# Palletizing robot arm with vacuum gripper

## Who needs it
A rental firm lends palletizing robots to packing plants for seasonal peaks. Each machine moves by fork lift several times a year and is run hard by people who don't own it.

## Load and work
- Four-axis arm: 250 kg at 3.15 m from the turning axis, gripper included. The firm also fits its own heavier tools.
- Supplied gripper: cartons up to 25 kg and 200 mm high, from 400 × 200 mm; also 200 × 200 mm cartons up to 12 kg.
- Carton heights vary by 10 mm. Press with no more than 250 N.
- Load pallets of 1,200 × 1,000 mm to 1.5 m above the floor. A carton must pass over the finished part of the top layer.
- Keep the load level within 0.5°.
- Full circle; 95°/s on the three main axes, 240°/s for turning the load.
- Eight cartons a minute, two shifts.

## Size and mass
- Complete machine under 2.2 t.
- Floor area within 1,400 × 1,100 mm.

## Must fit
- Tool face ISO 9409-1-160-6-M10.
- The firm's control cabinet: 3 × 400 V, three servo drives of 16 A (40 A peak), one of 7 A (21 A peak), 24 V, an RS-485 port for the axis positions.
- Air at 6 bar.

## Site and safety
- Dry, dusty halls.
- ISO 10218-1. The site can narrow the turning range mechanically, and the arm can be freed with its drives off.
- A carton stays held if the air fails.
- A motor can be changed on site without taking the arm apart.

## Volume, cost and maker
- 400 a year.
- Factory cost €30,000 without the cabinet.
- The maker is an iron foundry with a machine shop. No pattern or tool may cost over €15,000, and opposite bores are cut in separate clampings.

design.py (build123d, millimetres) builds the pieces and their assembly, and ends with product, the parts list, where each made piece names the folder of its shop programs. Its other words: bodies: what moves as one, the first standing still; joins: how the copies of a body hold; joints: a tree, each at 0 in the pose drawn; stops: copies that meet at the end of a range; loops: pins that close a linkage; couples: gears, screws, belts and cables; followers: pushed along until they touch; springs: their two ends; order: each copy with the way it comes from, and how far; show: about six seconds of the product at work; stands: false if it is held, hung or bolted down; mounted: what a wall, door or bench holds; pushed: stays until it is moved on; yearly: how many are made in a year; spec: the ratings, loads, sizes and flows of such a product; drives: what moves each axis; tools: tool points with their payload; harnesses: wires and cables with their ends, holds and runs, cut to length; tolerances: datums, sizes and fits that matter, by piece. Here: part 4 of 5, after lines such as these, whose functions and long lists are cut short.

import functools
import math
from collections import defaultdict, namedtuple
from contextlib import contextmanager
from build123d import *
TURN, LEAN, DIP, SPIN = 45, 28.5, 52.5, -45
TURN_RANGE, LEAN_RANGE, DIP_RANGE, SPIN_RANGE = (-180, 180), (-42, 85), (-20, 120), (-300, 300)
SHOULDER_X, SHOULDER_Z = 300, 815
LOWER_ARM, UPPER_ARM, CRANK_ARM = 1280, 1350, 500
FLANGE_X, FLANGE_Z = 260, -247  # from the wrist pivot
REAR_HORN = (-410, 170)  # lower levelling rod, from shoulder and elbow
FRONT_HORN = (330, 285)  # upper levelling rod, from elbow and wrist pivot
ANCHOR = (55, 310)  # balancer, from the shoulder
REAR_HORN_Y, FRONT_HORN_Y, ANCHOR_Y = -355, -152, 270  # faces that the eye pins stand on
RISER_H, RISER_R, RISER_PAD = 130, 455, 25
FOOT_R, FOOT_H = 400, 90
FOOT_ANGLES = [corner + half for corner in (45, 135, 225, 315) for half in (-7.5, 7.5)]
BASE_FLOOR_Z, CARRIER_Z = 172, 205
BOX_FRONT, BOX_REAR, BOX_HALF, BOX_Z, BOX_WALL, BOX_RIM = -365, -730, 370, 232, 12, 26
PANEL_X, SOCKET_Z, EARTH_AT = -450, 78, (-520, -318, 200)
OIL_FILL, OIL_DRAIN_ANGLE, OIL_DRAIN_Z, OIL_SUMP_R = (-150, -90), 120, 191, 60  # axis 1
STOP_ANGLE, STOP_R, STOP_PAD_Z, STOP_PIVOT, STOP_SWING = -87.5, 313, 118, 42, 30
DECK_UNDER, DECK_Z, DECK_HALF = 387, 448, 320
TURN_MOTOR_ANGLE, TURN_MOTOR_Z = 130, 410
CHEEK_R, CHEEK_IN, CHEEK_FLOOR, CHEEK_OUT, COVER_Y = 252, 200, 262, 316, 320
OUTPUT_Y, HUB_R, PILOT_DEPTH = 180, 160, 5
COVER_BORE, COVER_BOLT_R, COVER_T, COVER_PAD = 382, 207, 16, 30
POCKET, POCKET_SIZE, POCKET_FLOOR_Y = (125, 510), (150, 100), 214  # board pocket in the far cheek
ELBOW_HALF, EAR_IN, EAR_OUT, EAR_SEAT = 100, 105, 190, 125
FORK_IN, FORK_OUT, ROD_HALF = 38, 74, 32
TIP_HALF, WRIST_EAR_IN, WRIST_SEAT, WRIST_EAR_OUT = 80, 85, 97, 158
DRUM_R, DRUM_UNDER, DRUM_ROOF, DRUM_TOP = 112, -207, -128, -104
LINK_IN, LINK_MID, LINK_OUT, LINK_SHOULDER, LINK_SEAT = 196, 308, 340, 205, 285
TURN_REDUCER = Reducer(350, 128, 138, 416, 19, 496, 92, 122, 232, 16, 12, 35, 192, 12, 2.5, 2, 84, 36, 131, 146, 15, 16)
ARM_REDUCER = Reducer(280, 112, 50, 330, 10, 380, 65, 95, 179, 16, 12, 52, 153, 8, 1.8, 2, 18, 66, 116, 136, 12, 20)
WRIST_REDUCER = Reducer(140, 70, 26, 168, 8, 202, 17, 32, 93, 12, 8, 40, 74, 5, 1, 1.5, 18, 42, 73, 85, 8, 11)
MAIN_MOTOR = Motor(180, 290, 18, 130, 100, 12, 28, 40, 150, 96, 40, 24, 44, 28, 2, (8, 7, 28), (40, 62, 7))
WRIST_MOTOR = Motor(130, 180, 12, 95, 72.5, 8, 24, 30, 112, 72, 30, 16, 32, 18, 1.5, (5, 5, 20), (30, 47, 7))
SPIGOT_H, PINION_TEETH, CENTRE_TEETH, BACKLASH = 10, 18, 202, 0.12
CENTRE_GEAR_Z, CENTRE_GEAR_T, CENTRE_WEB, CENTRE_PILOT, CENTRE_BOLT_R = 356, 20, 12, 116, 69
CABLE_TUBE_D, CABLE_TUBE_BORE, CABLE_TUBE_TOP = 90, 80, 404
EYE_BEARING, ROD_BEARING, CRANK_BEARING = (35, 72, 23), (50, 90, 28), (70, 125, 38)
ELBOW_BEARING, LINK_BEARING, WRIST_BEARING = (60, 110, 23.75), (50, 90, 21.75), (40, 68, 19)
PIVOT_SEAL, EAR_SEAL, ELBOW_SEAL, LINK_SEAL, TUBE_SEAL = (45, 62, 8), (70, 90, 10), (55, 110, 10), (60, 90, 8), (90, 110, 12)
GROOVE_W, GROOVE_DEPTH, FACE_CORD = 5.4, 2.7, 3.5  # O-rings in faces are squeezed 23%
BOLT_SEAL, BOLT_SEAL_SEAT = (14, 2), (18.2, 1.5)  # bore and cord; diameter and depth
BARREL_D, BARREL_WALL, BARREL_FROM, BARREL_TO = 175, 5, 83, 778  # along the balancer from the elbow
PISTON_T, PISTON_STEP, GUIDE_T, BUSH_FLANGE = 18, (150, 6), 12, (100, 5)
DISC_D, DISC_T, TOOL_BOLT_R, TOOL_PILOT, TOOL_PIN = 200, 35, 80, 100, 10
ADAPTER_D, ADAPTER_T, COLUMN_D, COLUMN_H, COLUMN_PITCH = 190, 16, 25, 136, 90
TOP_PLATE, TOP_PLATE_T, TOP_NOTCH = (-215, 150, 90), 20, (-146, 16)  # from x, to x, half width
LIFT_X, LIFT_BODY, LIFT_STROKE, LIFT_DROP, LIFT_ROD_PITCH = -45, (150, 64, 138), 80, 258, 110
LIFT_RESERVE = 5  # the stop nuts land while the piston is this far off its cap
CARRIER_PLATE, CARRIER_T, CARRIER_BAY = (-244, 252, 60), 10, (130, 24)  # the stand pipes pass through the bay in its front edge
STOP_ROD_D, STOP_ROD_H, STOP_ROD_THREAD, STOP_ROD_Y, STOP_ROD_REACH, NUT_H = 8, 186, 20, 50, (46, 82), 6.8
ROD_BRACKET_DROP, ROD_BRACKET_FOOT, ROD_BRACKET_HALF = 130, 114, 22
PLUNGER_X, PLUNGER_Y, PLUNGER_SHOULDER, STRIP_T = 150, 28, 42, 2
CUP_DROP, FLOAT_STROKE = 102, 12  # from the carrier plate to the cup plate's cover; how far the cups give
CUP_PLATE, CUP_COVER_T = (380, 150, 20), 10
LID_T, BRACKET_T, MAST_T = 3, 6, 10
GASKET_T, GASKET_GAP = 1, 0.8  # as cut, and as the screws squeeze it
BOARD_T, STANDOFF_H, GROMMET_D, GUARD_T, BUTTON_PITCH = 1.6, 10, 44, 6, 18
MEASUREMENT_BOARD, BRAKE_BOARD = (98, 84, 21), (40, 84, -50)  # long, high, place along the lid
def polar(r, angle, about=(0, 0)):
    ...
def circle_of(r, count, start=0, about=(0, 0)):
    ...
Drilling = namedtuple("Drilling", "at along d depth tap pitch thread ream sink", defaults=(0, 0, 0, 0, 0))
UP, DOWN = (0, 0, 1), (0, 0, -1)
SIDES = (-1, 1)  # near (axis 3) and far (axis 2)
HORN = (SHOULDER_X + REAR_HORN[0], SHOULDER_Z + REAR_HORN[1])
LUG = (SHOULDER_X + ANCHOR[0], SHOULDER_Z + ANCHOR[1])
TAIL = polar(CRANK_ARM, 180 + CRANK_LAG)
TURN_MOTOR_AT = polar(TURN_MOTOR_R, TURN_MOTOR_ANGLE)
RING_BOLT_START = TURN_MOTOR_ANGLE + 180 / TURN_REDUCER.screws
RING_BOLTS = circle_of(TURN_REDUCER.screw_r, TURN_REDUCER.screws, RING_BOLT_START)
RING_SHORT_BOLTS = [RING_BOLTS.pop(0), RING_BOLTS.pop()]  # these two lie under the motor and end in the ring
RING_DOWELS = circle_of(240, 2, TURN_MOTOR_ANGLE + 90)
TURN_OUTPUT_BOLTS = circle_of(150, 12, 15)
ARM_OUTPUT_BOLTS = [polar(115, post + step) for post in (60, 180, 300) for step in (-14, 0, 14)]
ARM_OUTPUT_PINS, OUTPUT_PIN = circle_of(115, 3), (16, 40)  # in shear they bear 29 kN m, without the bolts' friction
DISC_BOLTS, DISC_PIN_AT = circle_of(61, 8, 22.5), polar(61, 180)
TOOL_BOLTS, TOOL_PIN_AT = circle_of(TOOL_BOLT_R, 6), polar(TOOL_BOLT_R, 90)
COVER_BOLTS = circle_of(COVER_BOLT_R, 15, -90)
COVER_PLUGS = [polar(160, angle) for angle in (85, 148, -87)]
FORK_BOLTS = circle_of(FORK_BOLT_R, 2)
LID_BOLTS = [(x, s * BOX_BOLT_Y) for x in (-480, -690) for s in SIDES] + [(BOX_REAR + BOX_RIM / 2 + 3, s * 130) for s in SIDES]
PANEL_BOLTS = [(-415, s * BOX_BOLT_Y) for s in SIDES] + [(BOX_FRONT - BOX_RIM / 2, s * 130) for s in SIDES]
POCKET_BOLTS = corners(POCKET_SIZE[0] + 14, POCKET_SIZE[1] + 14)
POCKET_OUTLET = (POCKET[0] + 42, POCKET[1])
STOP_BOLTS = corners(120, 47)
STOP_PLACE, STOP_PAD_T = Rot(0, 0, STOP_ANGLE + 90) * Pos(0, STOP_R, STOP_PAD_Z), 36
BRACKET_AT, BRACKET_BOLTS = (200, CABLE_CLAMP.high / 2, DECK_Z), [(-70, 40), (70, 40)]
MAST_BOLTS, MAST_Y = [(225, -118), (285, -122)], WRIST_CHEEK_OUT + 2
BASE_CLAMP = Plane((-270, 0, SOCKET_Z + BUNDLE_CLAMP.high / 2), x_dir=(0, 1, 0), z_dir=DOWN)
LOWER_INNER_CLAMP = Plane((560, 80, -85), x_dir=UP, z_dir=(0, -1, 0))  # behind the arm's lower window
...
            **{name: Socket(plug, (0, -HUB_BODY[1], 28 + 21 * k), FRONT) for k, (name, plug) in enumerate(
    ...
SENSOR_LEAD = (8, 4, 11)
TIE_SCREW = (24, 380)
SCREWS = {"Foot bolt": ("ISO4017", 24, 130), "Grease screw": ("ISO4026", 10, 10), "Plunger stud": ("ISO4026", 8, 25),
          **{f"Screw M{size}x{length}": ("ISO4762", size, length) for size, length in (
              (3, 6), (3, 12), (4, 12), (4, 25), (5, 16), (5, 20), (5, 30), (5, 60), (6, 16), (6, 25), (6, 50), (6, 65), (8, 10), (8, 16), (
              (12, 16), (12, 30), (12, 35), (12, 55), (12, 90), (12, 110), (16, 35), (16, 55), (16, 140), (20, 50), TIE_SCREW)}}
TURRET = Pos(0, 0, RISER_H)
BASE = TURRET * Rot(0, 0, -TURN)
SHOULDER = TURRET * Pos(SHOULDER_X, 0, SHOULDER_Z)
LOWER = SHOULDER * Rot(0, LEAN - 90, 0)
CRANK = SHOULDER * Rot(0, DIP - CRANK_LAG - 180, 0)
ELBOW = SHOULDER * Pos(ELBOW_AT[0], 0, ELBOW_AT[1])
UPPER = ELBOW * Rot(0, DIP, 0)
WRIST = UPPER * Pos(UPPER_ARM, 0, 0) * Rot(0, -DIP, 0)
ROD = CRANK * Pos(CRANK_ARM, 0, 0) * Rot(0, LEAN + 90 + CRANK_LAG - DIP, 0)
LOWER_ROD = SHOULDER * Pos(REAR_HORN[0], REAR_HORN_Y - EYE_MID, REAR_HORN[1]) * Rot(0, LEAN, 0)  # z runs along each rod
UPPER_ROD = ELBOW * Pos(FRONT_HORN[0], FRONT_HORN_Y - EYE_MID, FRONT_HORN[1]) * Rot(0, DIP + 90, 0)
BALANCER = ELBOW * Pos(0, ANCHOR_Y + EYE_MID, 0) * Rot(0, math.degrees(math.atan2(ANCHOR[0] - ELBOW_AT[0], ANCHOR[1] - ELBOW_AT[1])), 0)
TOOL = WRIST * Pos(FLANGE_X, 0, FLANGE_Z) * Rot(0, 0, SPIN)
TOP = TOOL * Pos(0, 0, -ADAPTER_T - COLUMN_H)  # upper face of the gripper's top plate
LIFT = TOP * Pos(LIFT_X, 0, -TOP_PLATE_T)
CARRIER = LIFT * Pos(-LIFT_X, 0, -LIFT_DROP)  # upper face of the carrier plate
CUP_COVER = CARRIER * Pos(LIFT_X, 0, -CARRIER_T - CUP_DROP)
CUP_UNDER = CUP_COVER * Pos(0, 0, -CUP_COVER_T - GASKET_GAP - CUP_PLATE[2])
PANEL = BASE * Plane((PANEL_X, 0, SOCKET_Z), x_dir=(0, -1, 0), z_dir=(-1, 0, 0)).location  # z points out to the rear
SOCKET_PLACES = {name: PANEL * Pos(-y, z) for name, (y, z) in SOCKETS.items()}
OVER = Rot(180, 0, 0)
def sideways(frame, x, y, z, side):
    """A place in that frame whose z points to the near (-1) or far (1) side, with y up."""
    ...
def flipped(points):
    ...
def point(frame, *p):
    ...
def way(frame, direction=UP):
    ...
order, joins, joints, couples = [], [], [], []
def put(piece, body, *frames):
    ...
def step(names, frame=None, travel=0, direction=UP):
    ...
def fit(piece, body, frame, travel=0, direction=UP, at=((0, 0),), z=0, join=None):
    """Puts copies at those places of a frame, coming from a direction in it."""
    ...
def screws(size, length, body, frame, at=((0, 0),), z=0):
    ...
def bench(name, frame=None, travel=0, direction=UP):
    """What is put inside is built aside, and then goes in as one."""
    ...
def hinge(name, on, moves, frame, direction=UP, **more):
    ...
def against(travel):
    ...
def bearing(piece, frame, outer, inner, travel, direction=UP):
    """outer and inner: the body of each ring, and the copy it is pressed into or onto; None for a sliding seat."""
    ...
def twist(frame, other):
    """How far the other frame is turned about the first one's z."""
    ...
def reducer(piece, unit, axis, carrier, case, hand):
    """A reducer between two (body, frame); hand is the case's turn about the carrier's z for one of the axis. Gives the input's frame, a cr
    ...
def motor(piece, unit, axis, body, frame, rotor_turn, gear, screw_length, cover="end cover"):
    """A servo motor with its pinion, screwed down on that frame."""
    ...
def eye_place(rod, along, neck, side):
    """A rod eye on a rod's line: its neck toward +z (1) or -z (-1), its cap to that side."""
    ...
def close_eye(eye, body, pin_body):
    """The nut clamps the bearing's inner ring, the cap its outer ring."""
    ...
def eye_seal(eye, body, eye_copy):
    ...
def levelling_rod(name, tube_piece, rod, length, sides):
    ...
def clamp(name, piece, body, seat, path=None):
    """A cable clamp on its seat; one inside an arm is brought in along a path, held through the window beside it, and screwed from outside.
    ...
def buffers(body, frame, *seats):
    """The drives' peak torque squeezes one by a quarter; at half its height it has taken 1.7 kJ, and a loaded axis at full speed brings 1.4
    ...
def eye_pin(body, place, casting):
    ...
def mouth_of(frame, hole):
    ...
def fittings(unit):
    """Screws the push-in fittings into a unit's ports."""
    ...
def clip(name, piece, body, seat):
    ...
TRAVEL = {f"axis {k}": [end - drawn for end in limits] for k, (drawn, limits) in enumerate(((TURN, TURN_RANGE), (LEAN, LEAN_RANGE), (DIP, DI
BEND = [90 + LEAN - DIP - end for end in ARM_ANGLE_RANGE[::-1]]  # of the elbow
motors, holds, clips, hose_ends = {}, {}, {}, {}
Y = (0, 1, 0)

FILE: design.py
with bench("foot", BASE, 60):
    fit("Base", "base", BASE)
    fit("Cable tube", "base", BASE, 60, join=("Base-1", "press"))
    for mouth in (Pos(0, 0, CABLE_TUBE_TOP), Pos(0, 0, CABLE_TUBE.start) * OVER):
        fit("Cable tube liner", "base", BASE * mouth, 40, join=("Cable tube-1", "press"))
    fit("Inner output O-ring", "base", BASE, 220, z=CARRIER_Z - GROOVE_DEPTH / 2)
    fit("Taper plug", "base", mouth_of(BASE, OIL_DRAIN), 15, z=-1)
    STOP = BASE * STOP_PLACE
    with bench("axis 1 stop", STOP, 30):
        fit("Stop block", "base", STOP)
        fit("Stop lever", "stop lever", sideways(STOP, 0, -STOP_LEVER_T / 2, STOP_PIVOT, 1), 50, Y)
        for s in SIDES:
            fit("Wave washer", "base", sideways(STOP, 0, s * (STOP_LEVER_T / 2 - 0.35), STOP_PIVOT, s), 50, Y)
        fit("Stop pin", "base", sideways(STOP, 0, -STOP_BLOCK[1] / 2, STOP_PIVOT, 1), 80, join=("Stop block-1", "press"))
        screws(8, 20, "base", STOP, [STOP_PIN_LOCK], STOP_PIVOT + STOP_PIN_D / 2 + 20)
    screws(12, 90, "base", STOP, STOP_BOLTS, STOP_BLOCK[2])
    with bench("socket panel", BASE, 220):
        fit("Socket panel", "base", BASE * Plane((PANEL_X, 0, BOX_Z + LID_T), x_dir=Y, z_dir=DOWN).location)
        sockets = {name: fit("Air bulkhead" if name == "air" else "Power socket" if "motor" in name else "Signal socket", "base", place, 30) for name, place in SOCKET_PLACES.items()}
        step(put("Socket nut", "base", *[place * Pos(0, 0, -LID_T) * OVER for place in SOCKET_PLACES.values()]), PANEL, 25, DOWN)
    screws(6, 16, "base", BASE, PANEL_BOLTS, BOX_Z + LID_T)
    with bench("turret", TURRET, 220):
        fit("Turret", "turret", TURRET)
        fit("Cable tube seal", "turret", TURRET * Pos(0, 0, DECK_UNDER + TUBE_SEAL[2] + 1) * OVER, 25, join=("Turret-1", "press"))
        for piece, at in zip(("Dowel", "Diamond pin"), RING_DOWELS):
            fit(piece, "turret", TURRET * Pos(*at, DECK_UNDER - 12) * Rot(0, 0, TURN_MOTOR_ANGLE + 90), 20, DOWN, join=("Turret-1", "press"))  # both lie in blind holes
        with bench("stop ring", TURRET, 30, DOWN):
            fit("Stop ring", "turret", TURRET)
            fit("Stop ring O-ring", "turret", TURRET, 10, z=DECK_UNDER - GROOVE_DEPTH / 2)
            fit("Bolt O-ring", "turret", TURRET, 10, at=RING_BOLTS, z=DECK_UNDER - BOLT_SEAL_SEAT[1] / 2)
        with bench("axis 1 gearing", TURRET, 110, DOWN):
            SUN, TURN_CRANKSHAFT, carrier = reducer("Turn reducer", TURN_REDUCER, "axis 1", ("base", BASE * Pos(0, 0, CARRIER_Z)), ("turret", TURRET * Pos(0, 0, CARRIER_Z) * Rot(0, 0, RING_BOLT_START)), 1)
            fit("Neck V-ring", "base", BASE, 30, DOWN, z=CARRIER_Z, join=(carrier, "press"))
            CENTRE_GEAR = SUN * Pos(0, 0, CENTRE_GEAR_Z - CARRIER_Z)
            fit("Centre gear", "centre gear", CENTRE_GEAR, 20)
            screws(8, 25, "centre gear", CENTRE_GEAR, circle_of(CENTRE_BOLT_R, 6), CENTRE_WEB)
        for length, bolts in ((110, RING_BOLTS), (55, RING_SHORT_BOLTS)):
            screws(12, length, "turret", TURRET * Pos(0, 0, CARRIER_Z + TURN_REDUCER.flange_from) * OVER, flipped(bolts))
    screws(16, 55, "base", BASE * Pos(0, 0, BASE_FLOOR_Z) * OVER, TURN_OUTPUT_BOLTS)
    clamp("base", "Bundle clamp", "base", BASE * BASE_CLAMP.location)
for piece, z in (("Foot washer", FOOT_H), ("Foot bolt", FOOT_H + 4)):
    for s in SIDES:
        order.append({"put": put(piece, "base", *[BASE * Pos(*polar(FOOT_R, s * a), z) for a in FOOT_ANGLES[:4]]), "path": [(0, 0, 135), way(BASE, (0, s * 500, 0))]})

TURN_STAGE, TURN_UNIT = CENTRE_TEETH / PINION_TEETH, 1 + TURN_REDUCER.pins * TURN_REDUCER.planet / TURN_REDUCER.sun
hinge("axis 1", "base", "turret", TURRET * Pos(0, 0, CARRIER_Z + 64), range=TRAVEL["axis 1"])
hinge("stop lever", "base", "stop lever", STOP * Pos(0, 0, STOP_PIVOT), Y, range=[-STOP_SWING, STOP_SWING], holds_by=["Wave washer-1", "Stop lever-1"])
hinge("centre gear", "base", "centre gear", SUN * Pos(0, 0, TURN_REDUCER.length - 10))
TURN_MESH = TURN_MOTOR_ANGLE + 180 + 180 / PINION_TEETH + (TURN_MOTOR_ANGLE - twist(TURRET, CENTRE_GEAR)) * TURN_STAGE
motor("Main motor", MAIN_MOTOR, "axis 1", "turret", TURRET * Pos(*TURN_MOTOR_AT, TURN_MOTOR_Z) * Rot(0, 0, 180), TURN_MESH - 180, "Pinion", 30, "top cover")
fit("Taper plug", "turret", TURRET, 15, at=[OIL_FILL], z=DECK_Z - 1)
couples += [{"follows": "centre gear", "drive": "axis 1 crankshaft 1", "ratio": -TURN_REDUCER.planet / TURN_REDUCER.sun, "between": ["Turn reducer sun-1", TURN_CRANKSHAFT], "unit": True},
            {"follows": "axis 1 rotor", "drive": "centre gear", "ratio": TURN_STAGE * TURN_UNIT / (1 - TURN_UNIT), "between": ["Pinion-1", "Centre gear-1"], "planet": True}]

# Axes 2 and 3: lower arm and crank go in between the cheeks, the reducers from outside
with bench("arm foot", SHOULDER * Rot(0, 10, 0), 600):
    fit("Lower arm", "lower arm", LOWER)
    clamp("lower", "Inner cable clamp", "lower arm", LOWER * LOWER_INNER_CLAMP.location, [way(LOWER, (0, -104, 0)), way(LOWER, (0, 0, 180))])
    buffers("lower arm", LOWER, *LOWER_BUFFER_SEATS)
    screws(12, 16, "lower arm", sideways(LOWER, *ARM_SCREW, -1))
    for at in BACK_SCREWS:
        screws(8, 16, "lower arm", LOWER * Pos(at))
    with bench("crank", CRANK, 50, (0, -1, 0)):
        fit("Crank", "crank", CRANK)
        bearing("Crank bearing", sideways(LOWER, 0, JOURNAL_Y + CRANK_BEARING[2] / 2, 0, 1), ("lower arm", None), ("crank", "Crank-1"), 50)
    buffers("crank", CRANK, *CRANK_BUFFER_SEATS)
    for s, body, frame in ((-1, "crank", CRANK), (1, "lower arm", LOWER)):
        for piece in ("Inner output O-ring", "Outer output O-ring"):
            fit(piece, body, sideways(frame, 0, s * OUTPUT_Y, 0, s), 15, z=-GROOVE_DEPTH / 2)
ARM_RATIO = 1 + ARM_REDUCER.pins * ARM_REDUCER.planet / ARM_REDUCER.sun
for s, axis, body, frame in ((1, "axis 2", "lower arm", LOWER), (-1, "axis 3", "crank", CRANK)):
    output, case, cover = sideways(frame, 0, s * OUTPUT_Y, 0, s), sideways(SHOULDER, 0, s * OUTPUT_Y, 0, s), sideways(SHOULDER, 0, s * COVER_Y, 0, s)
    with bench(f"{axis} gearing", case, 160):
        sun, crankshaft, carrier = reducer("Arm reducer", ARM_REDUCER, axis, (body, output), ("turret", case), -s)
        fit("Spring pin", body, output, 25, DOWN, ARM_OUTPUT_PINS, -OUTPUT_PIN[1] / 2, (carrier, "press"))
    screws(12, 55, "turret", case, circle_of(ARM_REDUCER.screw_r, ARM_REDUCER.screws), ARM_REDUCER.flange_to)
    screws(16, 140, body, output, ARM_OUTPUT_BOLTS, ARM_REDUCER.length)
    with bench(f"{axis} cover", cover, 30):
        fit("Gearbox cover", "turret", cover)
        fit("Cover O-ring", "turret", cover, 20, DOWN, z=GROOVE_DEPTH / 2)
        fit("Oil plug", "turret", cover, 20, at=COVER_PLUGS[:2], z=COVER_T + 2)
        fit("Drain coupling", "turret", cover, 20, at=COVER_PLUGS[2:], z=COVER_T + 2)
    screws(8, 25, "turret", cover, COVER_BOLTS, COVER_T - 2)
    gear = motor("Main motor", MAIN_MOTOR, axis, "turret", cover * Pos(0, 0, COVER_PAD), twist(cover, sun), "Pinion", 35)
    couples.append({"follows": f"{axis} rotor", "drive": axis, "ratio": s * ARM_RATIO, "between": [gear, crankshaft], "planet": True})
screws(12, 16, "turret", TURRET * Pos(CHEEK_SCREW))
hinge("axis 2", "turret", "lower arm", SHOULDER * Pos(0, OUTPUT_Y + 56, 0), Y, range=TRAVEL["axis 2"], after={"axis 3": 20 - DIP})
hinge("axis 3", "turret", "crank", SHOULDER * Pos(0, -OUTPUT_Y - 56, 0), Y, range=TRAVEL["axis 3"], after={"axis 2": 50 - LEAN})

# Elbow
with bench("upper arm", UPPER, 220):
    fit("Upper arm", "upper arm", UPPER)
    clamp("upper", "Inner cable clamp", "upper arm", UPPER * UPPER_CLAMPS[0].location, [way(UPPER, (0, 58, 0)), way(UPPER, (-300, 0, 20)), way(UPPER, (0, 0, -320))])
    clamp("tip", "Inner cable clamp", "upper arm", UPPER * UPPER_CLAMPS[1].location, [way(UPPER, (0, 23, 0)), way(UPPER, (90, 0, -20)), way(UPPER, (0, 0, -140))])
    buffers("upper arm", UPPER, TAIL_BUFFER_SEAT)
ELBOW_SIDES = {shaft: sideways(ELBOW, 0, 0, 0, s) for s, shaft in zip(SIDES, ("Link shaft", "Balancer shaft"))}
LINK = ELBOW_SIDES["Link shaft"]
for shaft, side in ELBOW_SIDES.items():
    fit(shaft, "lower arm", side, 180, join=("Lower arm-1", "press"))  # a jack draws both in by a rod in the screw's place
screws(*TIE_SCREW, "lower arm", LINK, z=LINK_END)
for shaft, side in ELBOW_SIDES.items():
    fit("Ear seal", "upper arm", side, 230, z=EAR_IN + 3, join=("Upper arm-1", "press"))
    bearing("Elbow bearing", side * Pos(0, 0, EAR_SEAT), ("upper arm", "Upper arm-1"), ("lower arm", f"{shaft}-1"), 210)  # the nut draws each cone up to its preload
    fit("Lock nut KM12", "lower arm", side, 190, z=ELBOW_NUT)
    fit("Elbow seal", "upper arm", side * Pos(0, 0, EAR_OUT - 1) * OVER, 160, DOWN, join=("Upper arm-1", "press"))
hinge("elbow", "lower arm", "upper arm", ELBOW, Y, range=BEND)

# Parallel rod
with bench("parallel rod", ROD, 200):
    fit("Parallel rod", "parallel rod", ROD)
    for x, body in ((0, "crank"), (LOWER_ARM, "upper arm")):
        bearing("Rod bearing", sideways(ROD, x, 0, 0, 1), ("parallel rod", "Parallel rod-1"), (body, None), 55)
        fit("Rod bearing retainer", "parallel rod", sideways(ROD, x, 0, 0, 1), 25, join=("Parallel rod-1", "press"))
for body, fork in (("crank", sideways(CRANK, CRANK_ARM, 0, 0, -1)), ("upper arm", sideways(UPPER, TAIL[0], 0, TAIL[1], -1))):
    fit("Fork pin", body, fork, 150)
    screws(8, 20, body, fork, FORK_BOLTS, FORK_OUT + FORK_FLANGE)
    fit("Fork sleeve", body, fork * OVER, 70)
    screws(16, 35, body, fork * OVER, z=SLEEVE_SEAT)
hinge("crank pin", "crank", "parallel rod", ROD, Y, range=against(BEND))

# Wrist and axis 4
with bench("wrist", WRIST, 250, (1, 0, -0.5)):
    fit("Wrist housing", "wrist", WRIST)
    eye_pin("wrist", sideways(WRIST, FRONT_HORN[0], FRONT_HORN_Y, FRONT_HORN[1], -1), "Wrist housing-1")
    WRIST_OUTPUT = WRIST * Pos(FLANGE_X, 0, WRIST_OUTPUT_Z)
    with bench("axis 4 gearing", WRIST, 90, DOWN):
        sun, crankshaft, carrier = reducer("Wrist reducer", WRIST_REDUCER, "axis 4", ("tool", WRIST_OUTPUT * Rot(0, 0, SPIN)), ("wrist", WRIST_OUTPUT), -1)
        fit("Diamond pin", "tool", TOOL, 20, DOWN, [DISC_PIN_AT], DISC_T - PILOT_DEPTH - 12, (carrier, "press"))
    screws(8, 30, "wrist", WRIST_OUTPUT * Pos(0, 0, WRIST_REDUCER.flange_from) * OVER, circle_of(WRIST_REDUCER.screw_r, WRIST_REDUCER.screws))
    fit("Tool flange", "tool", TOOL, 20, DOWN)
    screws(10, 30, "tool", TOOL * Pos(0, 0, DISC_SINK) * OVER, DISC_BOLTS)
    for hole in DISC_RIM_SCREWS:
        screws(8, 10, "tool", mouth_of(TOOL, hole))
    fit("Grease screw", "wrist", WRIST, 15, at=GREASE_PORTS, z=DRUM_TOP - 3)
    gear = motor("Wrist motor", WRIST_MOTOR, "axis 4", "wrist", WRIST * Pos(FLANGE_X, 0, DRUM_TOP) * Rot(0, 0, 90), twist(WRIST, sun) - 90, "Wrist pinion", 25)
    clamp("wrist", "Cable clamp", "wrist", WRIST * WRIST_CLAMP.location)
    MAST = sideways(WRIST, 0, MAST_Y + MAST_T, 0, -1)
    fit("Conduit mast", "wrist", MAST, 20, DOWN)
    screws(8, 20, "wrist", MAST * OVER, flipped(MAST_BOLTS))
    clamp("mast", "Conduit clamp", "wrist", MAST * Pos(*MAST_CLAMP, MAST_T))
WRIST_RATIO = 1 + WRIST_REDUCER.pins * WRIST_REDUCER.planet / WRIST_REDUCER.sun
couples.append({"follows": "axis 4 rotor", "drive": "axis 4", "ratio": WRIST_RATIO, "between": [gear, crankshaft], "planet": True})
fit("Wrist shaft", "upper arm", sideways(WRIST, 0, 0, 0, 1), 330, join=("Upper arm-1", "press"))
for s in SIDES:
    side = sideways(WRIST, 0, 0, 0, s)
    fit("Pivot seal", "wrist", side, 80, z=WRIST_EAR_IN + 1, join=("Wrist housing-1", "press"))
    bearing("Wrist bearing", side * Pos(0, 0, WRIST_SEAT), ("wrist", "Wrist housing-1"), ("upper arm", "Wrist shaft-1"), 70)
    fit("Lock nut KM8", "upper arm", side, 50, z=WRIST_NUT)
    fit("Wrist cap", "wrist", side, 25, z=WRIST_EAR_OUT, join=("Wrist housing-1", "press"))
hinge("wrist pivot", "upper arm", "wrist", WRIST, Y, range=against(TRAVEL["axis 3"]))
hinge("axis 4", "wrist", "tool", WRIST_OUTPUT * Pos(0, 0, 35), range=TRAVEL["axis 4"])

# Levelling linkage: the upper rod goes on first, and the link's front pin enters it as the link slides on
link_end, wrist_end = levelling_rod("upper rod", "Upper levelling tube", UPPER_ROD, UPPER_ARM, (1, -1))
close_eye(*wrist_end, "wrist")
fit("Link spacer", "lower arm", LINK, 140)
with bench("link", LINK, 140):
    fit("Triangular link", "link", ELBOW)
    eye_pin("link", sideways(ELBOW, FRONT_HORN[0], LINK_FRONT_Y, FRONT_HORN[1], 1), "Triangular link-1")
    eye_pin("link", sideways(ELBOW, REAR_HORN[0], REAR_HORN_Y, REAR_HORN[1], -1), "Triangular link-1")
    bearing("Link bearing", LINK * Pos(0, 0, LINK_SHOULDER + LINK_BEARING[2]) * OVER, ("link", "Triangular link-1"), ("lower arm", "Link shaft-1"), 40)
    fit("Link seal", "link", LINK, 15, DOWN, z=LINK_IN + 0.5, join=("Triangular link-1", "press"))
bearing("Link bearing", LINK * Pos(0, 0, LINK_SEAT), ("link", "Triangular link-1"), ("lower arm", "Link shaft-1"), 65)
fit("Lock nut KM10", "lower arm", LINK, 45, z=LINK_NUT)
fit("Link cap", "link", LINK, 20, z=LINK_OUT, join=("Triangular link-1", "press"))
close_eye(*link_end, "link")
eye_pin("turret", sideways(TURRET, HORN[0], REAR_HORN_Y, HORN[1], -1), "Turret-1")
turret_end, link_end = levelling_rod("lower rod", "Lower levelling tube", LOWER_ROD, LOWER_ARM, (-1, -1))
close_eye(*turret_end, "turret")
close_eye(*link_end, "link")
hinge("link pivot", "lower arm", "link", LINK * Pos(0, 0, LINK_MID), DOWN, range=against(TRAVEL["axis 2"]))
hinge("horn pin", "turret", "lower rod", LOWER_ROD, Y, range=TRAVEL["axis 2"])
hinge("link front pin", "link", "upper rod", UPPER_ROD, Y, range=TRAVEL["axis 3"])

# Balancer: closed in a press, and held drawn out to length until both eyes are on. It pulls with 3 to 18 kN
eye_pin("turret", sideways(TURRET, LUG[0], ANCHOR_Y, LUG[1], 1), "Turret-1")
HEAD_EYE, BAR_EYE = eye_place(BALANCER, 0, 1, 1), eye_place(BALANCER, BALANCER_SPAN, -1, 1)
GUIDE_AT = PISTON_FACE + SPRING_FITTED + GUIDE_T / 2
springs = []
with bench("balancer", BALANCER, 70, Y):
    fit("Balancer barrel", "balancer", BALANCER)
    fit("Balancer end wall", "balancer", BALANCER, 25, join=("Balancer barrel-1", "weld"))  # all welds MAG
    fit("Guide bush", "balancer", BALANCER, 740, DOWN, join=("Balancer end wall-1", "press"))
    with bench("drawbar", BALANCER, 680):
        fit("Drawbar", "drawbar", BALANCER, z=DRAWBAR_TO)
        fit("Drawbar plug", "drawbar", BALANCER * Pos(0, 0, DRAWBAR_TO - DRAWBAR_LENGTH) * OVER, 40, join=("Drawbar-1", "weld"))
        fit("Drawbar end", "drawbar", BALANCER, 25, z=DRAWBAR_TO, join=("Drawbar-1", "weld"))
        BAR_EYE_COPY = fit("Rod eye", "drawbar", BAR_EYE, 30, (-1, 0, 0), join=("Drawbar end-1", "weld"))
        eye_seal(BAR_EYE, "drawbar", BAR_EYE_COPY)
    for start, body, other in ((GUIDE_AT + GUIDE_T / 2, "spring guide", "balancer"), (PISTON_FACE, "drawbar", "spring guide")):
        for piece in ("Outer spring", "Inner spring"):
            springs.append({"copy": fit(piece, body, BALANCER, 720, DOWN, z=start), "from": [body, point(BALANCER, 0, 0, start)], "to": [other, point(BALANCER, 0, 0, start + SPRING_FITTED)]})
        if body == "spring guide":
            fit("Spring guide", body, BALANCER, 440, DOWN, z=GUIDE_AT)
    with bench("piston", BALANCER, 100, DOWN):
        fit("Spring piston", "drawbar", BALANCER, z=PISTON_FACE - PISTON_T)
        fit("Piston guide ring", "drawbar", BALANCER, 20, z=PISTON_FACE - PISTON_T, join=("Spring piston-1", "press"))
    screws(20, 50, "drawbar", BALANCER * Pos(0, 0, PISTON_FACE - PISTON_T) * OVER)
    with bench("balancer head", BALANCER, 40, DOWN):
        fit("Balancer head", "balancer", BALANCER)
        HEAD_EYE_COPY = fit("Rod eye", "balancer", HEAD_EYE, 30, (-1, 0, 0), join=("Balancer head-1", "weld"))
        eye_seal(HEAD_EYE, "balancer", HEAD_EYE_COPY)
    for angle in HEAD_SCREW_ANGLES:
        screws(10, 20, "balancer", BALANCER * Rot(0, 0, angle) * Pos(BARREL_D / 2, 0, HEAD_SCREW_AT) * Rot(0, 90, 0))
close_eye(HEAD_EYE, "balancer", "lower arm")
close_eye(BAR_EYE, "drawbar", "turret")
STROKE = [LOWER_ARM - math.hypot(*ANCHOR) - BALANCER_SPAN - 1, math.dist(polar(LOWER_ARM, 90 - LEAN_RANGE[1]), ANCHOR) - BALANCER_SPAN + 1]
hinge("balancer pivot", "lower arm", "balancer", BALANCER, Y)
joints += [{"name": "drawbar", "type": "slide", "on": "balancer", "moves": "drawbar", "at": point(BALANCER, 0, 0, BARREL_TO), "axis": way(BALANCER), "range": STROKE},
           {"name": "spring guide", "type": "slide", "on": "drawbar", "moves": "spring guide", "at": point(BALANCER, 0, 0, GUIDE_AT), "axis": way(BALANCER, DOWN), "range": [end / 2 for end in STROKE]}]
couples.append({"follows": "spring guide", "drive": "drawbar", "ratio": 0.5, "between": ["Spring guide-1", "Outer spring-2"]})  # no gearing: it floats between two like spring packs, and so goes half the stroke

# Cable supports
clamp("rear", "Cable clamp", "lower arm", LOWER * LOWER_REAR_CLAMP.location)
BRACKET = TURRET * Pos(BRACKET_AT)
FIRST_LATE = len(order)
with bench("cable bracket", BRACKET, 30):
    fit("Cable bracket", "turret", BRACKET)
    clamp("trunk", "Bundle clamp", "turret", sideways(BRACKET, TRUNK_CLAMP[0], 0, TRUNK_CLAMP[1], -1) * Rot(0, 0, -90))
    clamp("rising", "Cable clamp", "turret", sideways(BRACKET, RISING_CLAMP[0], 0, RISING_CLAMP[1], -1))
screws(8, 20, "turret", BRACKET, BRACKET_BOLTS, BRACKET_T)
ARM_STEP = next(k for k, s in enumerate(order) if s.get("group") == "arm foot")
order[ARM_STEP:] = order[FIRST_LATE:] + order[ARM_STEP:FIRST_LATE]

LID = sideways(TURRET, POCKET[0], COVER_Y + 2 + GASKET_GAP + LID_T, POCKET[1], -1)  # z points into the pocket
BOARDS = LID * Pos(0, 0, LID_T + STANDOFF_H)
BOARD_BOLTS = board_bolts(MEASUREMENT_BOARD) + board_bolts(BRAKE_BOARD)
GROMMET = sideways(TURRET, POCKET_OUTLET[0], POCKET_FLOOR_Y, POCKET_OUTLET[1], 1)
fit("Cable grommet", "turret", GROMMET, 130, join=("Turret-1", "press"))  # it is slit, and goes in with the cables

# Gripper
fit("Dowel", "tool", TOOL, 20, DOWN, [TOOL_PIN_AT], -10, ("Tool flange-1", "press"))
with bench("adapter", TOOL, 25, DOWN):
    fit("Gripper adapter", "tool", TOOL)
    fit("Gripper column", "tool", TOP, 10, DOWN, COLUMNS)
    screws(8, 25, "tool", TOOL, COLUMNS, -ADAPTER_SINK)
screws(10, 30, "tool", TOOL * OVER, TOOL_BOLTS, ADAPTER_T)
TOP_UNDER, CARRIER_UNDER = TOP * Pos(0, 0, -TOP_PLATE_T), CARRIER * Pos(0, 0, -CARRIER_T)
UNIT_PLACES = {**{unit: TOP * Pos(*at) for unit, at in UNITS.items()}, "lift": LIFT, "ejector": TOP_UNDER * Pos(*EJECTOR_AT),
               "lift valve": TOP_UNDER * Pos(TOP_FRONT.origin) * Pos(LIFT_VALVE_X, 0), "junction": CARRIER * Pos(*JUNCTION_AT)}
SENSOR_PLACES = [CARRIER_UNDER * Pos(seat.origin) for seat in SENSOR_SEATS]
LIFT_SENSOR = LIFT * Pos(LIFT_SLOTS[0], LIFT_BODY[1] / 2, -LIFT_BODY[2] / 2)
STOP_NUT_Z = BRACKET_T + STOP_ROD_BUSH.flange_t - ROD_BRACKET_DROP

with bench("gripper top", TOOL, 150, DOWN):
    fit("Gripper top plate", "tool", TOP_UNDER)
    step(put("Lift cylinder body", "tool", LIFT) + put("Lift cylinder rods", "carrier", LIFT), LIFT, 20, DOWN)
    screws(8, 30, "tool", TOP, LIFT_BOLTS)
    fit("Lift sensor", "tool", LIFT_SENSOR, 15, Y, join=("Lift cylinder body-1", "clamp"))
    for s, seat in zip(SIDES, ROD_BRACKET_SEATS):
        foot = TOP * Pos(seat.origin.X, STOP_ROD_Y, -ROD_BRACKET_DROP) * Rot(0, 0, -90 * s)
        with bench(f"{'right' if s > 0 else 'left'} stop rod bracket", foot, 20, Y):
            bracket = fit("Stop rod bracket", "tool", foot)
            fit("Stop rod bush", "tool", foot, 20, at=[(0, reach) for reach in STOP_ROD_REACH], z=BRACKET_T, join=(bracket, "press"))
        screws(8, 20, "tool", TOP_UNDER * seat.location, ROD_BRACKET_BOLTS, BRACKET_T)
    CONDUIT_BRACKET = TOP * Pos(*CONDUIT_BRACKET_AT) * Rot(0, 0, 90)
    fit("Conduit bracket", "tool", CONDUIT_BRACKET, 20)
    screws(8, 20, "tool", CONDUIT_BRACKET, CONDUIT_BRACKET_BOLTS, BRACKET_T)
    fit("Vacuum ejector", "tool", UNIT_PLACES["ejector"], 20, DOWN)
    screws(5, 30, "tool", UNIT_PLACES["ejector"], EJECTOR_BOLTS, TOP_PLATE_T)
    fit("Lift valve", "tool", UNIT_PLACES["lift valve"], 20, FRONT)
    screws(4, 25, "tool", sideways(UNIT_PLACES["lift valve"], 0, 0, 0, -1), LIFT_VALVE_BOLTS, LIFT_VALVE_SEAT)
    step([put(f"Main valve {part}", "tool", UNIT_PLACES["main valve"])[0] for part in ("body", "coil", "plug")], TOP, 20)
    with bench("regulator", TOP, 100):
        fit("Filter regulator", "tool", UNIT_PLACES["regulator"])
        fit("Pressure gauge", "tool", mouth_of(UNIT_PLACES["regulator"], *OTHER_PORTS["regulator"]), 15)
    fit("Sensor hub", "tool", UNIT_PLACES["hub"], 20)
    for unit in UNITS:
        screws(5, 16, "tool", UNIT_PLACES[unit], UNIT_BOLTS[unit], UNIT_FOOT)
    for unit in AIR_PORTS:
        fittings(unit)
    for unit, piece in (("lift valve", "Valve silencer"), ("ejector", "Ejector silencer")):
        for hole in OTHER_PORTS[unit]:
            fit(piece, "tool", mouth_of(UNIT_PLACES[unit], hole), 15)
    clip("hose", "Hose clip", "tool", TOP_UNDER * HOSE_CLIP.location)
    clip("end", "Cable clip", "tool", TOP_UNDER * END_CLIP.location)
    clamp("gripper", "Conduit clamp", "tool", sideways(CONDUIT_BRACKET, 0, 0, CONDUIT_CLAMP_Z, -1))
GRIPPER_ON = screws(8, 30, "tool", TOP * OVER, COLUMNS, TOP_PLATE_T)
with bench("carrier", TOOL, 60, DOWN):
    fit("Carrier plate", "carrier", CARRIER_UNDER)
    fit("Plunger bush", "carrier", CARRIER_UNDER * Pos(LIFT_X, 0) * OVER, 15, at=flipped(PLUNGERS), join=("Carrier plate-1", "press"))
    fit("Junction box", "carrier", UNIT_PLACES["junction"], 20)
    screws(5, 16, "carrier", UNIT_PLACES["junction"], UNIT_BOLTS["junction"], UNIT_FOOT)
    for place in SENSOR_PLACES:
        fit("Landing sensor", "carrier", place, 20, FRONT)
        screws(4, 25, "carrier", sideways(place, 0, 0, 0, -1), SENSOR_BOLTS, SENSOR_SEAT)
    clip("carrier", "Cable clip", "carrier", CARRIER_UNDER * CARRIER_CLIP.location)
    fit("Stop rod", "carrier", CARRIER_UNDER, 15, at=STOP_RODS)
    fit("Stop nut", "carrier", CARRIER, STOP_ROD_H, at=STOP_RODS)
screws(8, 25, "carrier", CARRIER * OVER, LIFT_PLATE_BOLTS, CARRIER_T)
LANDING_NUT, _ = [fit("Stop nut", "carrier", TOP, 25, at=STOP_RODS, z=z) for z in (STOP_NUT_Z, STOP_NUT_Z + NUT_H)]
with bench("cup plate", TOOL, 60, DOWN):
    fit("Cup plate", "cups", CUP_UNDER)
    step(put("Cup fitting", "cups", *[CUP_UNDER * Pos(*p) for p in CUPS]) + put("Suction cup", "cups", *[CUP_UNDER * Pos(*p) for p in CUPS]), TOOL, 15, DOWN)
    fit("Cup plate gasket", "cups", CUP_UNDER, 10, z=CUP_PLATE[2] + (GASKET_GAP - GASKET_T) / 2)
    fit("Cup plate cover", "cups", CUP_COVER, 10, z=-CUP_COVER_T)
    screws(6, 25, "cups", CUP_COVER, CUP_BOLTS)
    fit("Stand pipe", "cups", CUP_COVER, 12, at=CUP_PORTS)
    for s, zone, at in zip(SIDES, ZONES, CUP_PORTS):
        seat = CUP_COVER * Pos(*at, STAND_PIPE_H) * Rot(0, 0, 40 * s)
        hose_ends["cups", zone] = fit("Hose elbow", "cups", seat, 12), "fitting", seat, *FITTINGS["Hose elbow"][-2:]
    fit("Plunger stud", "cups", CUP_COVER, 15, at=PLUNGERS, z=SCREWS["Plunger stud"][2] - CUP_COVER_T + 0.5)
    fit("Plunger", "cups", CUP_COVER, 20, at=PLUNGERS)
    for place in (Pos(-PLUNGER_X, 0, PLUNGER_SHOULDER), Pos(PLUNGER_X, 0, PLUNGER_SHOULDER + STRIP_T) * Rot(0, 180, 0)):
        step(put("Tie strip", "cups", CUP_COVER * place), TOOL, 80)
    for at in PLUNGERS:
        seat = CUP_COVER * Pos(*at, PLUNGER_SHOULDER + STRIP_T)
        springs.append({"copy": fit("Plunger spring", "cups", seat, 80), "from": ["cups", point(seat)], "to": ["carrier", point(seat, 0, 0, PLUNGER_SPRING_FITTED)]})
for x, y in PLUNGERS:
    for piece, z in (("Plunger washer", PLUNGER_TOP), ("Screw M8x16", PLUNGER_TOP + PLUNGER_WASHER[2])):
        order.append({"put": put(piece, "cups", CUP_COVER * Pos(x, y, z)), "path": [way(TOP, (0, 0, 25)), way(TOP, (math.copysign(200, x), 0, 0))]})
joints += [{"name": "gripper lift", "type": "slide", "on": "tool", "moves": "carrier", "at": point(LIFT, 0, 0, -110), "axis": UP, "range": [0, LIFT_STROKE]},
           {"name": "cup float", "type": "slide", "on": "carrier", "moves": "cups", "at": point(CARRIER_UNDER, LIFT_X, 0, 0), "axis": UP, "range": [0, FLOAT_STROKE]}]

# Lids, once the harness is in
fit("Pocket gasket", "turret", LID, 20, DOWN, z=LID_T + (GASKET_GAP - GASKET_T) / 2)
with bench("pocket lid", LID, 45, DOWN):
    fit("Pocket lid", "turret", LID)
    fit("Button cap", "turret", LID * Pos(0, 0, LID_T) * OVER, 10, at=BUTTONS, join=("Pocket lid-1", "press"))
    fit("Standoff", "turret", LID, 10, at=BOARD_BOLTS, z=LID_T)
    screws(3, 6, "turret", LID * OVER, board_bolts(MEASUREMENT_BOARD))
    fit("Button guard", "turret", LID * OVER, 10)
    screws(3, 12, "turret", LID * OVER, board_bolts(BRAKE_BOARD), GUARD_T)
    fit("Measurement board", "turret", BOARDS, 20)
    fit("Brake release board", "turret", BOARDS, 20)
    screws(3, 6, "turret", BOARDS, BOARD_BOLTS, BOARD_T)
screws(6, 16, "turret", LID * OVER, POCKET_BOLTS)

EARTH = BASE * Pos(EARTH_AT)  # the lead's ring lies between washer and screw head
fit("Serrated washer", "base", EARTH, 40)
EARTH_SCREW = screws(8, 16, "base", EARTH, z=EARTH_WASHER_T + EARTH_RING_T)
with bench("box lid", BASE, 20):
    fit("Box lid", "base", BASE, z=BOX_Z)
    fit("Lid grip", "base", BASE, 10, at=GRIPS, z=BOX_Z + LID_T)
    screws(5, 20, "base", BASE, GRIP_HOLES, BOX_Z + LID_T + 10)
    fit("Grip nut", "base", BASE * Pos(0, 0, BOX_Z) * OVER, 15, at=flipped(GRIP_HOLES))
screws(6, 16, "base", BASE, LID_BOLTS, BOX_Z + LID_T)

# ---- Wiring
# The control cabinet is a unit of its own. On its stop buttons the drives brake the axes and hold them (stop category 1); its two contactors then cut RELEASE,
#   on the DC side, and the drives. The brakes' coils discharge into 33 V suppressors, and bite within 60 ms.
# Rails, from the cabinet: 3 x 400 V from one servo drive an axis (axes 1 to 3: 16 A, 40 A peak, 345 V induced at full speed; axis 4: 7 A, 21 A peak, 325 V);
#   +24V, fused at 1 A, for the measurement board, which makes +5V and +3V3 of it and has a 3.6 V cell;
#   BRAKE_24V and RELEASE, 24 V, 3.8 A, cut off electronically at 4.2 A; TOOL_24V, fused at 1 A; air at 6 bar.
# Earth: each motor through the PE core of its power cable; the base through a lead and a screw of its own.
# Motors: the cabinet's drives, through the floor cables, the power sockets and the four power cables.
# Resolvers: excited by U3 and read by U2 of the measurement board, on the cell too, through the feedback cables on J1 to J4; RS-485 to the cabinet on J5.
# Thermistors: in series through the feedback cables, to the cabinet's input between PTC0 and PTC4.
# Brakes: RELEASE through D1 to D4, or a button through Q1 to Q4, of the brake release board; link cable and feedback cables.
# Gripper: the cabinet's 24 V outputs and inputs, through the tool cable and the sensor hub, reach the main valve (AIR_ON), the lift valve (LIFT), the ejector's valves
#   and vacuum switches, the lift sensor and, through the junction box, the two landing sensors. Air passes the filter regulator and the main valve to lift valve and ejector.
#   The check valves keep the load when SUCK or the air fails; a pulse of BLOW lets it go. At rest the lift valve feeds the raising side; LIFT switches it to lowering.

CONTROL_PINS = ["+24V", "GND", "BUS_A", "BUS_B", "PTC0", "BRAKE_24V", "RELEASE", "BRAKE_0V", "BRAKE_0V", "PTC4"]
BRAKE_LINK_PINS = ["BRAKE1", "BRAKE2", "BRAKE3", "BRAKE4", "BRAKE_24V", "RELEASE", "BRAKE_0V", "BRAKE_0V"]
TOOL_PINS = ["LIFT", "TOOL_24V", "SUCK", "LANDED_LEFT", "LANDED_RIGHT", "BLOW", "TOOL_0V", "TOOL_EARTH", "VACUUM_LEFT", "VACUUM_RIGHT", "LIFT_HEIGHT", "AIR_ON"]
AMPS = {"+24V": 0.2, "BRAKE_24V": 3.8, "RELEASE": 3.8, "BRAKE_0V": 1.9, "BRAKE1": 1.1, "BRAKE2": 1.1, "BRAKE3": 1.1, "BRAKE4": 0.5, "TOOL_24V": 0.2, "TOOL_0V": 0.7, "AIR_ON": 0.2}
COLOURS = ["white", "brown", "green", "yellow", "grey", "pink", "blue", "red", "black", "violet", "grey-pink", "red-blue"]
AXES = (1, 2, 3, 4)
ARM_CONDUIT, TOOL_CONDUIT = "conduit 21", "conduit 26"


def feedback_pins(axis):
    return ["EXCITE_P", "EXCITE_N", f"SIN{axis}", "VREF", f"COS{axis}", "VREF", f"BRAKE{axis}", "BRAKE_0V", f"PTC{axis - 1}", f"PTC{axis}"]


def cable(kind, d, nets):
    return {"kind": kind, "d": d, "cores": [[net, str(pin), str(pin), colour, AMPS.get(net, 0.1)] for pin, (net, colour) in enumerate(zip(nets, COLOURS), 1)]}


def power_cable(axis):
    size, d, amps = (1.5, 8.5, 7) if axis == 4 else (4, 11.9, 16)
    phases = [[f"{phase}{axis}", pin, pin, colour, amps] for phase, pin, colour in zip("UVW", "126", ("brown", "black", "grey"))]
    return {"kind": f"4x{size} screened robot cable", "d": d, "cores": phases + [["PE", "3", "3", "green-yellow", 0]]}


def wire_end(copy, by, frame, at, out, **more):
    return {"on": copy, "by": by, "at": point(frame, *at), "out": way(frame, out), **more}


def port(unit, name):
    return wire_end(*hose_ends[unit, name])


def socket(unit, name):
    copy = {"hub": "Sensor hub", "lift valve": "Lift valve", "ejector": "Vacuum ejector", "junction": "Junction box"}[unit]
    plug, at, out = SOCKETS_OF[unit][name]
    return wire_end(f"{copy}-1", plug, UNIT_PLACES[unit], Vector(at) + Vector(out) * (GLAND_H if plug == "lead" else SOCKET_H), out, keyed="numbered sleeves")


def breakout(frame, at, along):
    return {"at": point(frame, *at), "along": way(frame, along)}


def led(frame, *points):
    return [point(frame, *p) for p in points]


def single(name, kind, start, finish, length, points):
    return {"name": name, "ends": {"a": start, "b": finish}, "runs": [["a", length, *points, "b"]], "cables": [{**kind, "from": "a", "to": "b"}]}


def clipped(name, kind, start, finish, hold, before, after):
    """One lead with a clip on its way; before and after it, a free length and its points."""
    return {**single(name, kind, start, finish, before[0], [*before[1], hold, after[0], *after[1]]), "holds": {hold: clips[hold]}}


AIR_HOSE, PILOT_HOSE = {"kind": "black PU hose 8x5.5", "d": 8}, {"kind": "blue PU hose 6x4", "d": 6}
SUPPLIES = {**{f"motor {axis}": (power_cable(axis), "M23 6", f"power {axis}") for axis in AXES},  # by socket: cable, plug, far end
            "signal": (cable("10x0.5 screened twisted-pair robot cable", SIGNAL_D, CONTROL_PINS), "M23 12", "J5"),
            "tool": (cable("12x0.14 robot cable", 6.3, TOOL_PINS), "M23 12", "hub"), "air": (AIR_HOSE, "fitting", "regulator")}

ends = {name: wire_end(sockets[name], "fitting" if name == "air" else "solder", place, (0, 0, -20), DOWN, fitted_in_place=True) for name, place in SOCKET_PLACES.items()}
ends |= {f"J{k}": {"board": "Measurement board-1", "ref": f"J{k}", "keyed": "numbered sleeves"} for k in (*AXES, 5)}
ends |= {"hub": {**socket("hub", "tool"), "fitted_in_place": True}, "regulator": port("regulator", "in")}
for axis in AXES:
    frame, unit, cover = motors[f"axis {axis}"]
    ends |= {f"{name} {axis}": wire_end(cover, "lead", frame, mouth, (0, -1, 0)) for name, mouth in zip(("power", "feedback"), glands(unit))}
GLAND_Y = COVER_Y + COVER_PAD + glands(MAIN_MOTOR)[0][2]
holds |= {"far side": breakout(TURRET, (208, 68, 515), Y),
          "split 1": breakout(TURRET, (TURN_MOTOR_AT[0], TURN_MOTOR_AT[1] + 205, 590), UP), "split 2": breakout(TURRET, (SHOULDER_X, GLAND_Y, 600), UP), "split 3": breakout(TURRET, (SHOULDER_X, -GLAND_Y, 600), UP),
          "split 4": breakout(WRIST, (445, 20, -60), UP)}

harnesses = [{
    "name": "Robot harness", "after": GRIPPER_ON, "ends": ends, "holds": holds,
    "runs": [*[[name, length, "base"] for name, length in zip(SOCKETS, (180, 170, 170, 180, 175, 170, 175))],
             # Clamped untwisted with axis 1 at 0. A slack turn in the base opens and closes with the axis, and leaves 140 degrees a metre of twist
             {"via": ["base", 1300, *led(BASE, (-140, -50, 50), (0, -170, 10), (140, -150, 0), (185, -50, 5), (100, 0, 35), (10, 0, 130)), *led(TURRET, (0, 0, 300), (0, 0, 410), (35, 0, 495)), "trunk"], "cover": "braid"},
             ["trunk", 124, "far side"],
             *[["far side", length, *led(GROMMET, (x, y, -40), (x, y, -17), (x, y, 10)), f"J{k}"] for k, (length, (x, y, _)) in enumerate(zip((285, 280, 275, 275, 275), GROMMET_HOLES), 1)],
             ["far side", 600, *led(TURRET, (175, 130, 500), (70, 150, 505), (-10, 205, 490), (-25, 300, 487), (-85, 362, 505)), "split 1"],
             ["far side", 660, *led(TURRET, (255, 190, 524), (265, 320, 524), (292, 540, 495)), "split 2"],
             ["trunk", 784, *led(TURRET, (230, -50, 520), (260, -190, 524), (265, -320, 524), (292, -540, 495)), "split 3"],
             *[[f"split {axis}", length, f"{name} {axis}"] for axis, length in zip(AXES, (141, 105, 105, 180)) for name in ("power", "feedback")],
             {"via": ["trunk", 215, "rising"], "cover": "ties"},
             {"via": ["rising", 855, *led(LOWER, (0, 0, -10), (200, 30, -70)), "lower",
                      550, *led(LOWER, (690, 10, -65), (800, -45, 10), (900, -45, 72)), "rear",
                      1020, *led(LOWER, (1280, -45, 150)), *led(UPPER, (-40, -45, 205), (150, -50, 205)), "upper",
                      790, "tip",
                      660, *led(UPPER, (1225, -10, 5), (1262, -15, -75)), *led(WRIST, (-20, -45, -140)), "wrist",
                      435, *led(WRIST, (265, -143, -184), (375, -105, -175), (435, -15, -135)), "split 4"], "cover": ARM_CONDUIT},
             ["split 4", 255, "mast"],
             {"via": ["mast", 1500, *led(WRIST, (490, 100, 400), (410, -50, 540), (325, -200, 380), (315, -215, 0)), "gripper"], "cover": TOOL_CONDUIT},
             ["gripper", 270, *led(TOP, (212, -35, 8), (228, 0, 12), (238, 30, 60), (222, 62, 104)), "hub"],
             ["gripper", 215, *led(TOP, (202, -62, 0), (175, -98, -14), (140, -104, 18)), "regulator"]],
    "cables": [*[{**kind, "from": name, "to": far} for name, (kind, _, far) in SUPPLIES.items()],
               *[{**cable("10x0.25 screened twisted-pair robot cable", FEEDBACK_D, feedback_pins(axis)), "from": f"feedback {axis}", "to": f"J{axis}"} for axis in AXES]]},
    {"name": "Brake link", "after": "Brake release board-1",
     "ends": {"a": {"board": "Measurement board-1", "ref": "J6"}, "b": {"board": "Brake release board-1", "ref": "J1"}},
     "runs": [["a", 115, *led(BOARDS, (-28, -16, 50)), "b"]],
     "wires": [[net, f"a.{pin}", f"b.{pin}", f"AWG20 {colour}", AMPS[net]] for pin, (net, colour) in enumerate(zip(BRAKE_LINK_PINS, COLOURS), 1)]}]

SENSOR_CABLE = {"kind": "flex sensor cable, PUR", "d": 4, "amps": 0.2}
SUPPLY_HOSE = {"kind": "blue PU hose 8x5.5", "d": 8}
SENSOR_ENDS = [wire_end(f"Landing sensor-{k}", "lead", place, SENSOR_LEAD, BACK) for k, place in enumerate(SENSOR_PLACES, 1)]
COIL_END = wire_end("Main valve plug-1", "lead", UNIT_PLACES["main valve"], (COIL_PLUG[2], 0, COIL_PLUG[3]), DOWN)
harnesses += [
    single("Main air", SUPPLY_HOSE, port("regulator", "out"), port("main valve", "in"), 210, led(TOP, (20, -22, 68), (-60, -22, 26))),
    single("Ejector air", AIR_HOSE, port("main valve", "ejector"), port("ejector", "air"), 140, led(TOP, (-250, -20, 16), (-274, -30, -14))),
    {**single("Valve supply", PILOT_HOSE, port("main valve", "lift"), port("lift valve", "supply"), 170, led(TOP, (-100, -52, 23), (-78, -76, 20), (-105, -101, 17))), "after": "Valve silencer-1"},
    single("Lift down", PILOT_HOSE, port("lift valve", "down"), port("lift", "down"), 236, led(TOP, (-112, -106, 38), (-76, -130, 22), (-69, -135, -25), (-69, -98, -50))),
    single("Lift up", PILOT_HOSE, port("lift valve", "up"), port("lift", "up"), 296, led(TOP, (-85, -106, 56), (-34, -132, 36), (-22, -138, -20), (-21, -98, -50))),
    single("Left vacuum hose", AIR_HOSE, port("ejector", "left"), port("cups", "left"), 370, led(TOP, (-278, -104, -60), (-262, -115, -135), (-200, -122, -210), (-145, -105, -252))),
    clipped("Right vacuum hose", AIR_HOSE, port("ejector", "right"), port("cups", "right"), "hose",
            (170, led(TOP, (-50, -100, -17))), (490, led(TOP, (110, -104, -20), (168, -112, -95), (165, -122, -190), (85, -118, -255)))),
    single("Main valve cable", SENSOR_CABLE, socket("hub", "main valve"), COIL_END, 250, led(TOP, (88, -8, 62), (20, 0, 50), (-55, 0, 36), (-85, -10, 36))),
    single("Lift valve cable", SENSOR_CABLE, socket("hub", "lift valve"), socket("lift valve", "coil"), 530, led(TOP, (88, -10, 44), (0, 12, 30), (-130, 22, 36), (-225, 10, 42), (-275, -45, 34), (-282, -85, 16))),
    single("Ejector cable", SENSOR_CABLE, socket("hub", "ejector"), socket("ejector", "control"), 445, led(TOP, (88, -10, 91), (25, 12, 75), (-5, 70, 35), (-55, 116, -10), (-120, 100, -44), (-134, 60, -46))),
    single("Lift sensor cable", SENSOR_CABLE, socket("hub", "lift"), wire_end("Lift sensor-1", "lead", LIFT_SENSOR, (0, 10, 40), Y), 395, led(TOP, (88, -10, 110), (32, 14, 92), (8, 72, 42), (-35, 108, -15), (-92, 85, -48))),
    clipped("Carrier cable", SENSOR_CABLE, socket("hub", "carrier"), socket("junction", "hub"), "end",
            (110, led(TOP, (125, -18, 34), (150, -14, 30))), (295, led(TOP, (170, -22, -70), (205, -40, -135), (215, -28, -200)))),
    clipped("Left sensor lead", SENSOR_CABLE, SENSOR_ENDS[0], socket("junction", "left"), "carrier",
            (180, led(CARRIER, (-132, 0, 6), (-118, 38, 6))), (150, led(CARRIER, (20, 41, 10), (46, 18, 30)))),
    single("Right sensor lead", SENSOR_CABLE, SENSOR_ENDS[1], socket("junction", "right"), 105, led(CARRIER, (62, -32, 12), (44, -17, 18)))]

# Floor cables: their first stretch on the way to the control cabinet
for k, (name, length) in enumerate({"motor 1": 535, "signal": 565, "motor 2": 595, "tool": 630, "motor 3": 660, "air": 690, "motor 4": 725}.items()):
    (kind, plug, _), (y, z), lane = SUPPLIES[name], SOCKETS[name], -590 - 12 * k
    floor = kind["d"] / 2 - RISER_H + 1
    away = {"by": "open", "at": point(BASE, lane + 60, -200, floor), "out": way(BASE, (0, -1, 0))}
    harnesses.append(single(f"Floor cable, {name}", kind if name == "air" else {**kind, "kind": f"grey {kind['kind']}"}, wire_end(sockets[name], plug, SOCKET_PLACES[name], (0, 0, 20), UP, keyed="coded inserts"), away, length,
                            led(BASE, (lane - 5, y - 70, SOCKET_Z + z), (lane - 10, -240, 70), (lane + 15, -315, -25))))
harnesses.append({"name": "Earth lead", "after": EARTH_SCREW,
                  "ends": {"a": wire_end(EARTH_SCREW, "ring M8", EARTH, (0, 0, EARTH_WASHER_T), Y, row=UP), "b": {"by": "open", "at": point(BASE, -512, -200, 4 - RISER_H), "out": way(BASE, (0, -1, 0))}},
                  "runs": [["a", 445, *led(BASE, (-525, -262, 160), (-545, -295, 50), (-555, -305, -40)), "b"]], "wires": [["PE", "a.1", "b.1", "10 mm2 green-yellow"]]})

# ---- Bill of pieces

WHITE = "#dcdbd6 paint"
IRON, SHAFT, S355, S235, ALUMINIUM = "ductile iron", "alloy steel 42CrMo4", "structural steel S355", "mild steel S235", "aluminium 6061-T6"


def made(material, finish, *names):
    return {name: {"folder": name.lower().replace(" ", "_"), "material": material, "finish": finish} for name in names}


def bought(name, material, finish, grams, threads=(), **more):
    return {"bought": name, "material": material, "finish": finish, "grams": grams, **({"threads": list(threads)} if threads else {}), **more}


def thread(male, d, pitch, z0, z1):
    return {"male": male, "d": d, "pitch": pitch, "from": [0, 0, z0], "to": [0, 0, z1]}


def threads_of(features):
    return [{"male": False, "d": f.tap, "pitch": f.pitch, "from": list(f.at), "to": list(Vector(f.at) + Vector(f.along) * f.thread)} for f in features if isinstance(f, Drilling) and f.tap]


def reducer_pieces(piece, name, holes, grams, finish="steel"):
    parts = dict(zip(("case", "carrier", "main bearing", "crankshaft", "cycloid disc"), grams))
    return {**{f"{piece} {part}": bought(name, "steel", finish if part == "case" else "steel", g, threads_of(holes) if part == "carrier" else ()) for part, g in parts.items()},
            f"{piece} oil seal": bought(name, "rubber NBR", "black rubber", grams[-1]), f"{piece} O-ring": bought(name, "rubber NBR", "black rubber", 8)}


def motor_pieces(piece, name, unit, grams):
    looks = {"housing": ("aluminium", WHITE), "end cover": ("aluminium", WHITE), "stator": ("steel", "copper"), "rotor": ("steel", "steel"), "brake": ("steel", "blackened steel"),
             "resolver": ("steel", "brass"), "bearing": ("steel", "steel"), "O-ring": ("rubber NBR", "black rubber"), "oil seal": ("rubber NBR", "black rubber")}
    return {f"{piece} {part}": bought(name, *look, g, threads_of(rotor_holes(unit)) if part == "rotor" else ()) for (part, look), g in zip(looks.items(), grams)}


def bearing_pieces(piece, name, size, grams):
    return {f"{piece} {part} ring": bought("{}, {} x {} x {}".format(name, *size), "bearing steel 100Cr6", "ground steel", g) for part, g in zip(("outer", "inner"), grams)}


TURN_REDUCER_NAME = "hollow cycloidal reducer, size 400, 16 to 1, 3920 N m, with two angular contact main bearings and output oil seal"
BUFFER_NAME = "stop buffer 80 x 56 x 50, polyurethane 95 Shore A bonded to a steel plate, 170 kN, 1.7 kJ"
LIFT_NAME = f"guided air cylinder 40 x {LIFT_STROKE + LIFT_RESERVE}, magnetic piston, 754 N at 6 bar, with 800 N end lock at the retracted end and manual release"
CUP_NAME = "bellows suction cup 80 mm, 1.5 folds, 43 mm high with fitting, silicone, G1/4 male, 165 N"
MAIN_VALVE_NAME = "3/2 solenoid shut-off valve G1/4, 24 V DC 4.5 W, with its form A plug"
pieces = {
    **made(IRON, WHITE, "Riser plate", "Base", "Stop ring", "Turret", "Gearbox cover", "Lower arm", "Crank", "Parallel rod", "Upper arm", "Triangular link", "Wrist housing"),
    **made("cast steel", WHITE, "Rod eye"),
    **made(SHAFT, "steel", "Eye pin", "Link shaft", "Balancer shaft", "Wrist shaft", "Centre gear"),
    **made(SHAFT, WHITE, "Fork pin", "Fork sleeve"),
    **made("steel C45", "blackened steel", "Tool flange"),
    **made(ALUMINIUM, WHITE, "Eye cap", "Link cap", "Wrist cap"),
    **made(S355, WHITE, "Lower levelling tube", "Upper levelling tube", "Balancer barrel", "Balancer head", "Balancer end wall", "Drawbar end", "Stop block", "Stop lever"),
    **made(S355, "ground steel", "Drawbar"),
    **made(S355, "steel", "Drawbar plug", "Spring piston", "Cable tube"),
    **made("acetal (POM)", "black plastic", "Guide bush", "Spring guide"),
    **made("spring steel", "blackened steel", "Outer spring", "Inner spring"),
    **made("case-hardening steel 16MnCr5", "steel", "Pinion", "Wrist pinion"),
    **made(S235, WHITE, "Box lid", "Socket panel", "Pocket lid", "Conduit mast"),
    **made(S235, "zinc steel", "Cable bracket", "Conduit bracket"),
    **made("rubber NBR", "black rubber", "Pocket gasket", "Cup plate gasket"),
    **made(ALUMINIUM, "aluminium", "Gripper adapter", "Gripper column", "Gripper top plate", "Carrier plate", "Cup plate", "Cup plate cover"),
    **made(S235, "zinc steel", "Tie strip", "Stop rod bracket"),
    **made("FR4", "green plastic", "Measurement board", "Brake release board"),
    **made("acetal (POM)", "white plastic", "Piston guide ring"),
    **made("steel C45", WHITE, "Rod bearing retainer"),
    **made(SHAFT, "steel", "Link spacer"),
    **made("acetal (POM)", "black plastic", "Cable tube liner"),
    **made(S235, WHITE, "Button guard"),
    **made("steel C45", "nickel", "Plunger"),
    **made("stainless steel 304", "steel", "Stop rod", "Plunger spring"),
    **made("acetal (POM)", "black plastic", "Plunger bush", "Stop rod bush"),
    **reducer_pieces("Turn reducer", TURN_REDUCER_NAME, TURN_CARRIER_HOLES, (26000, 42000, 3000, 1900, 15000, 350), WHITE),
    "Turn reducer sun": bought(TURN_REDUCER_NAME, "steel", "steel", 4300, threads_of(SUN_HOLES)),
    **reducer_pieces("Arm reducer", "cycloidal reducer, size 500, 191.7 to 1, 4900 N m, with two angular contact main bearings and output oil seal", ARM_CARRIER_HOLES, (13000, 25600, 2000, 2400, 5200, 200)),
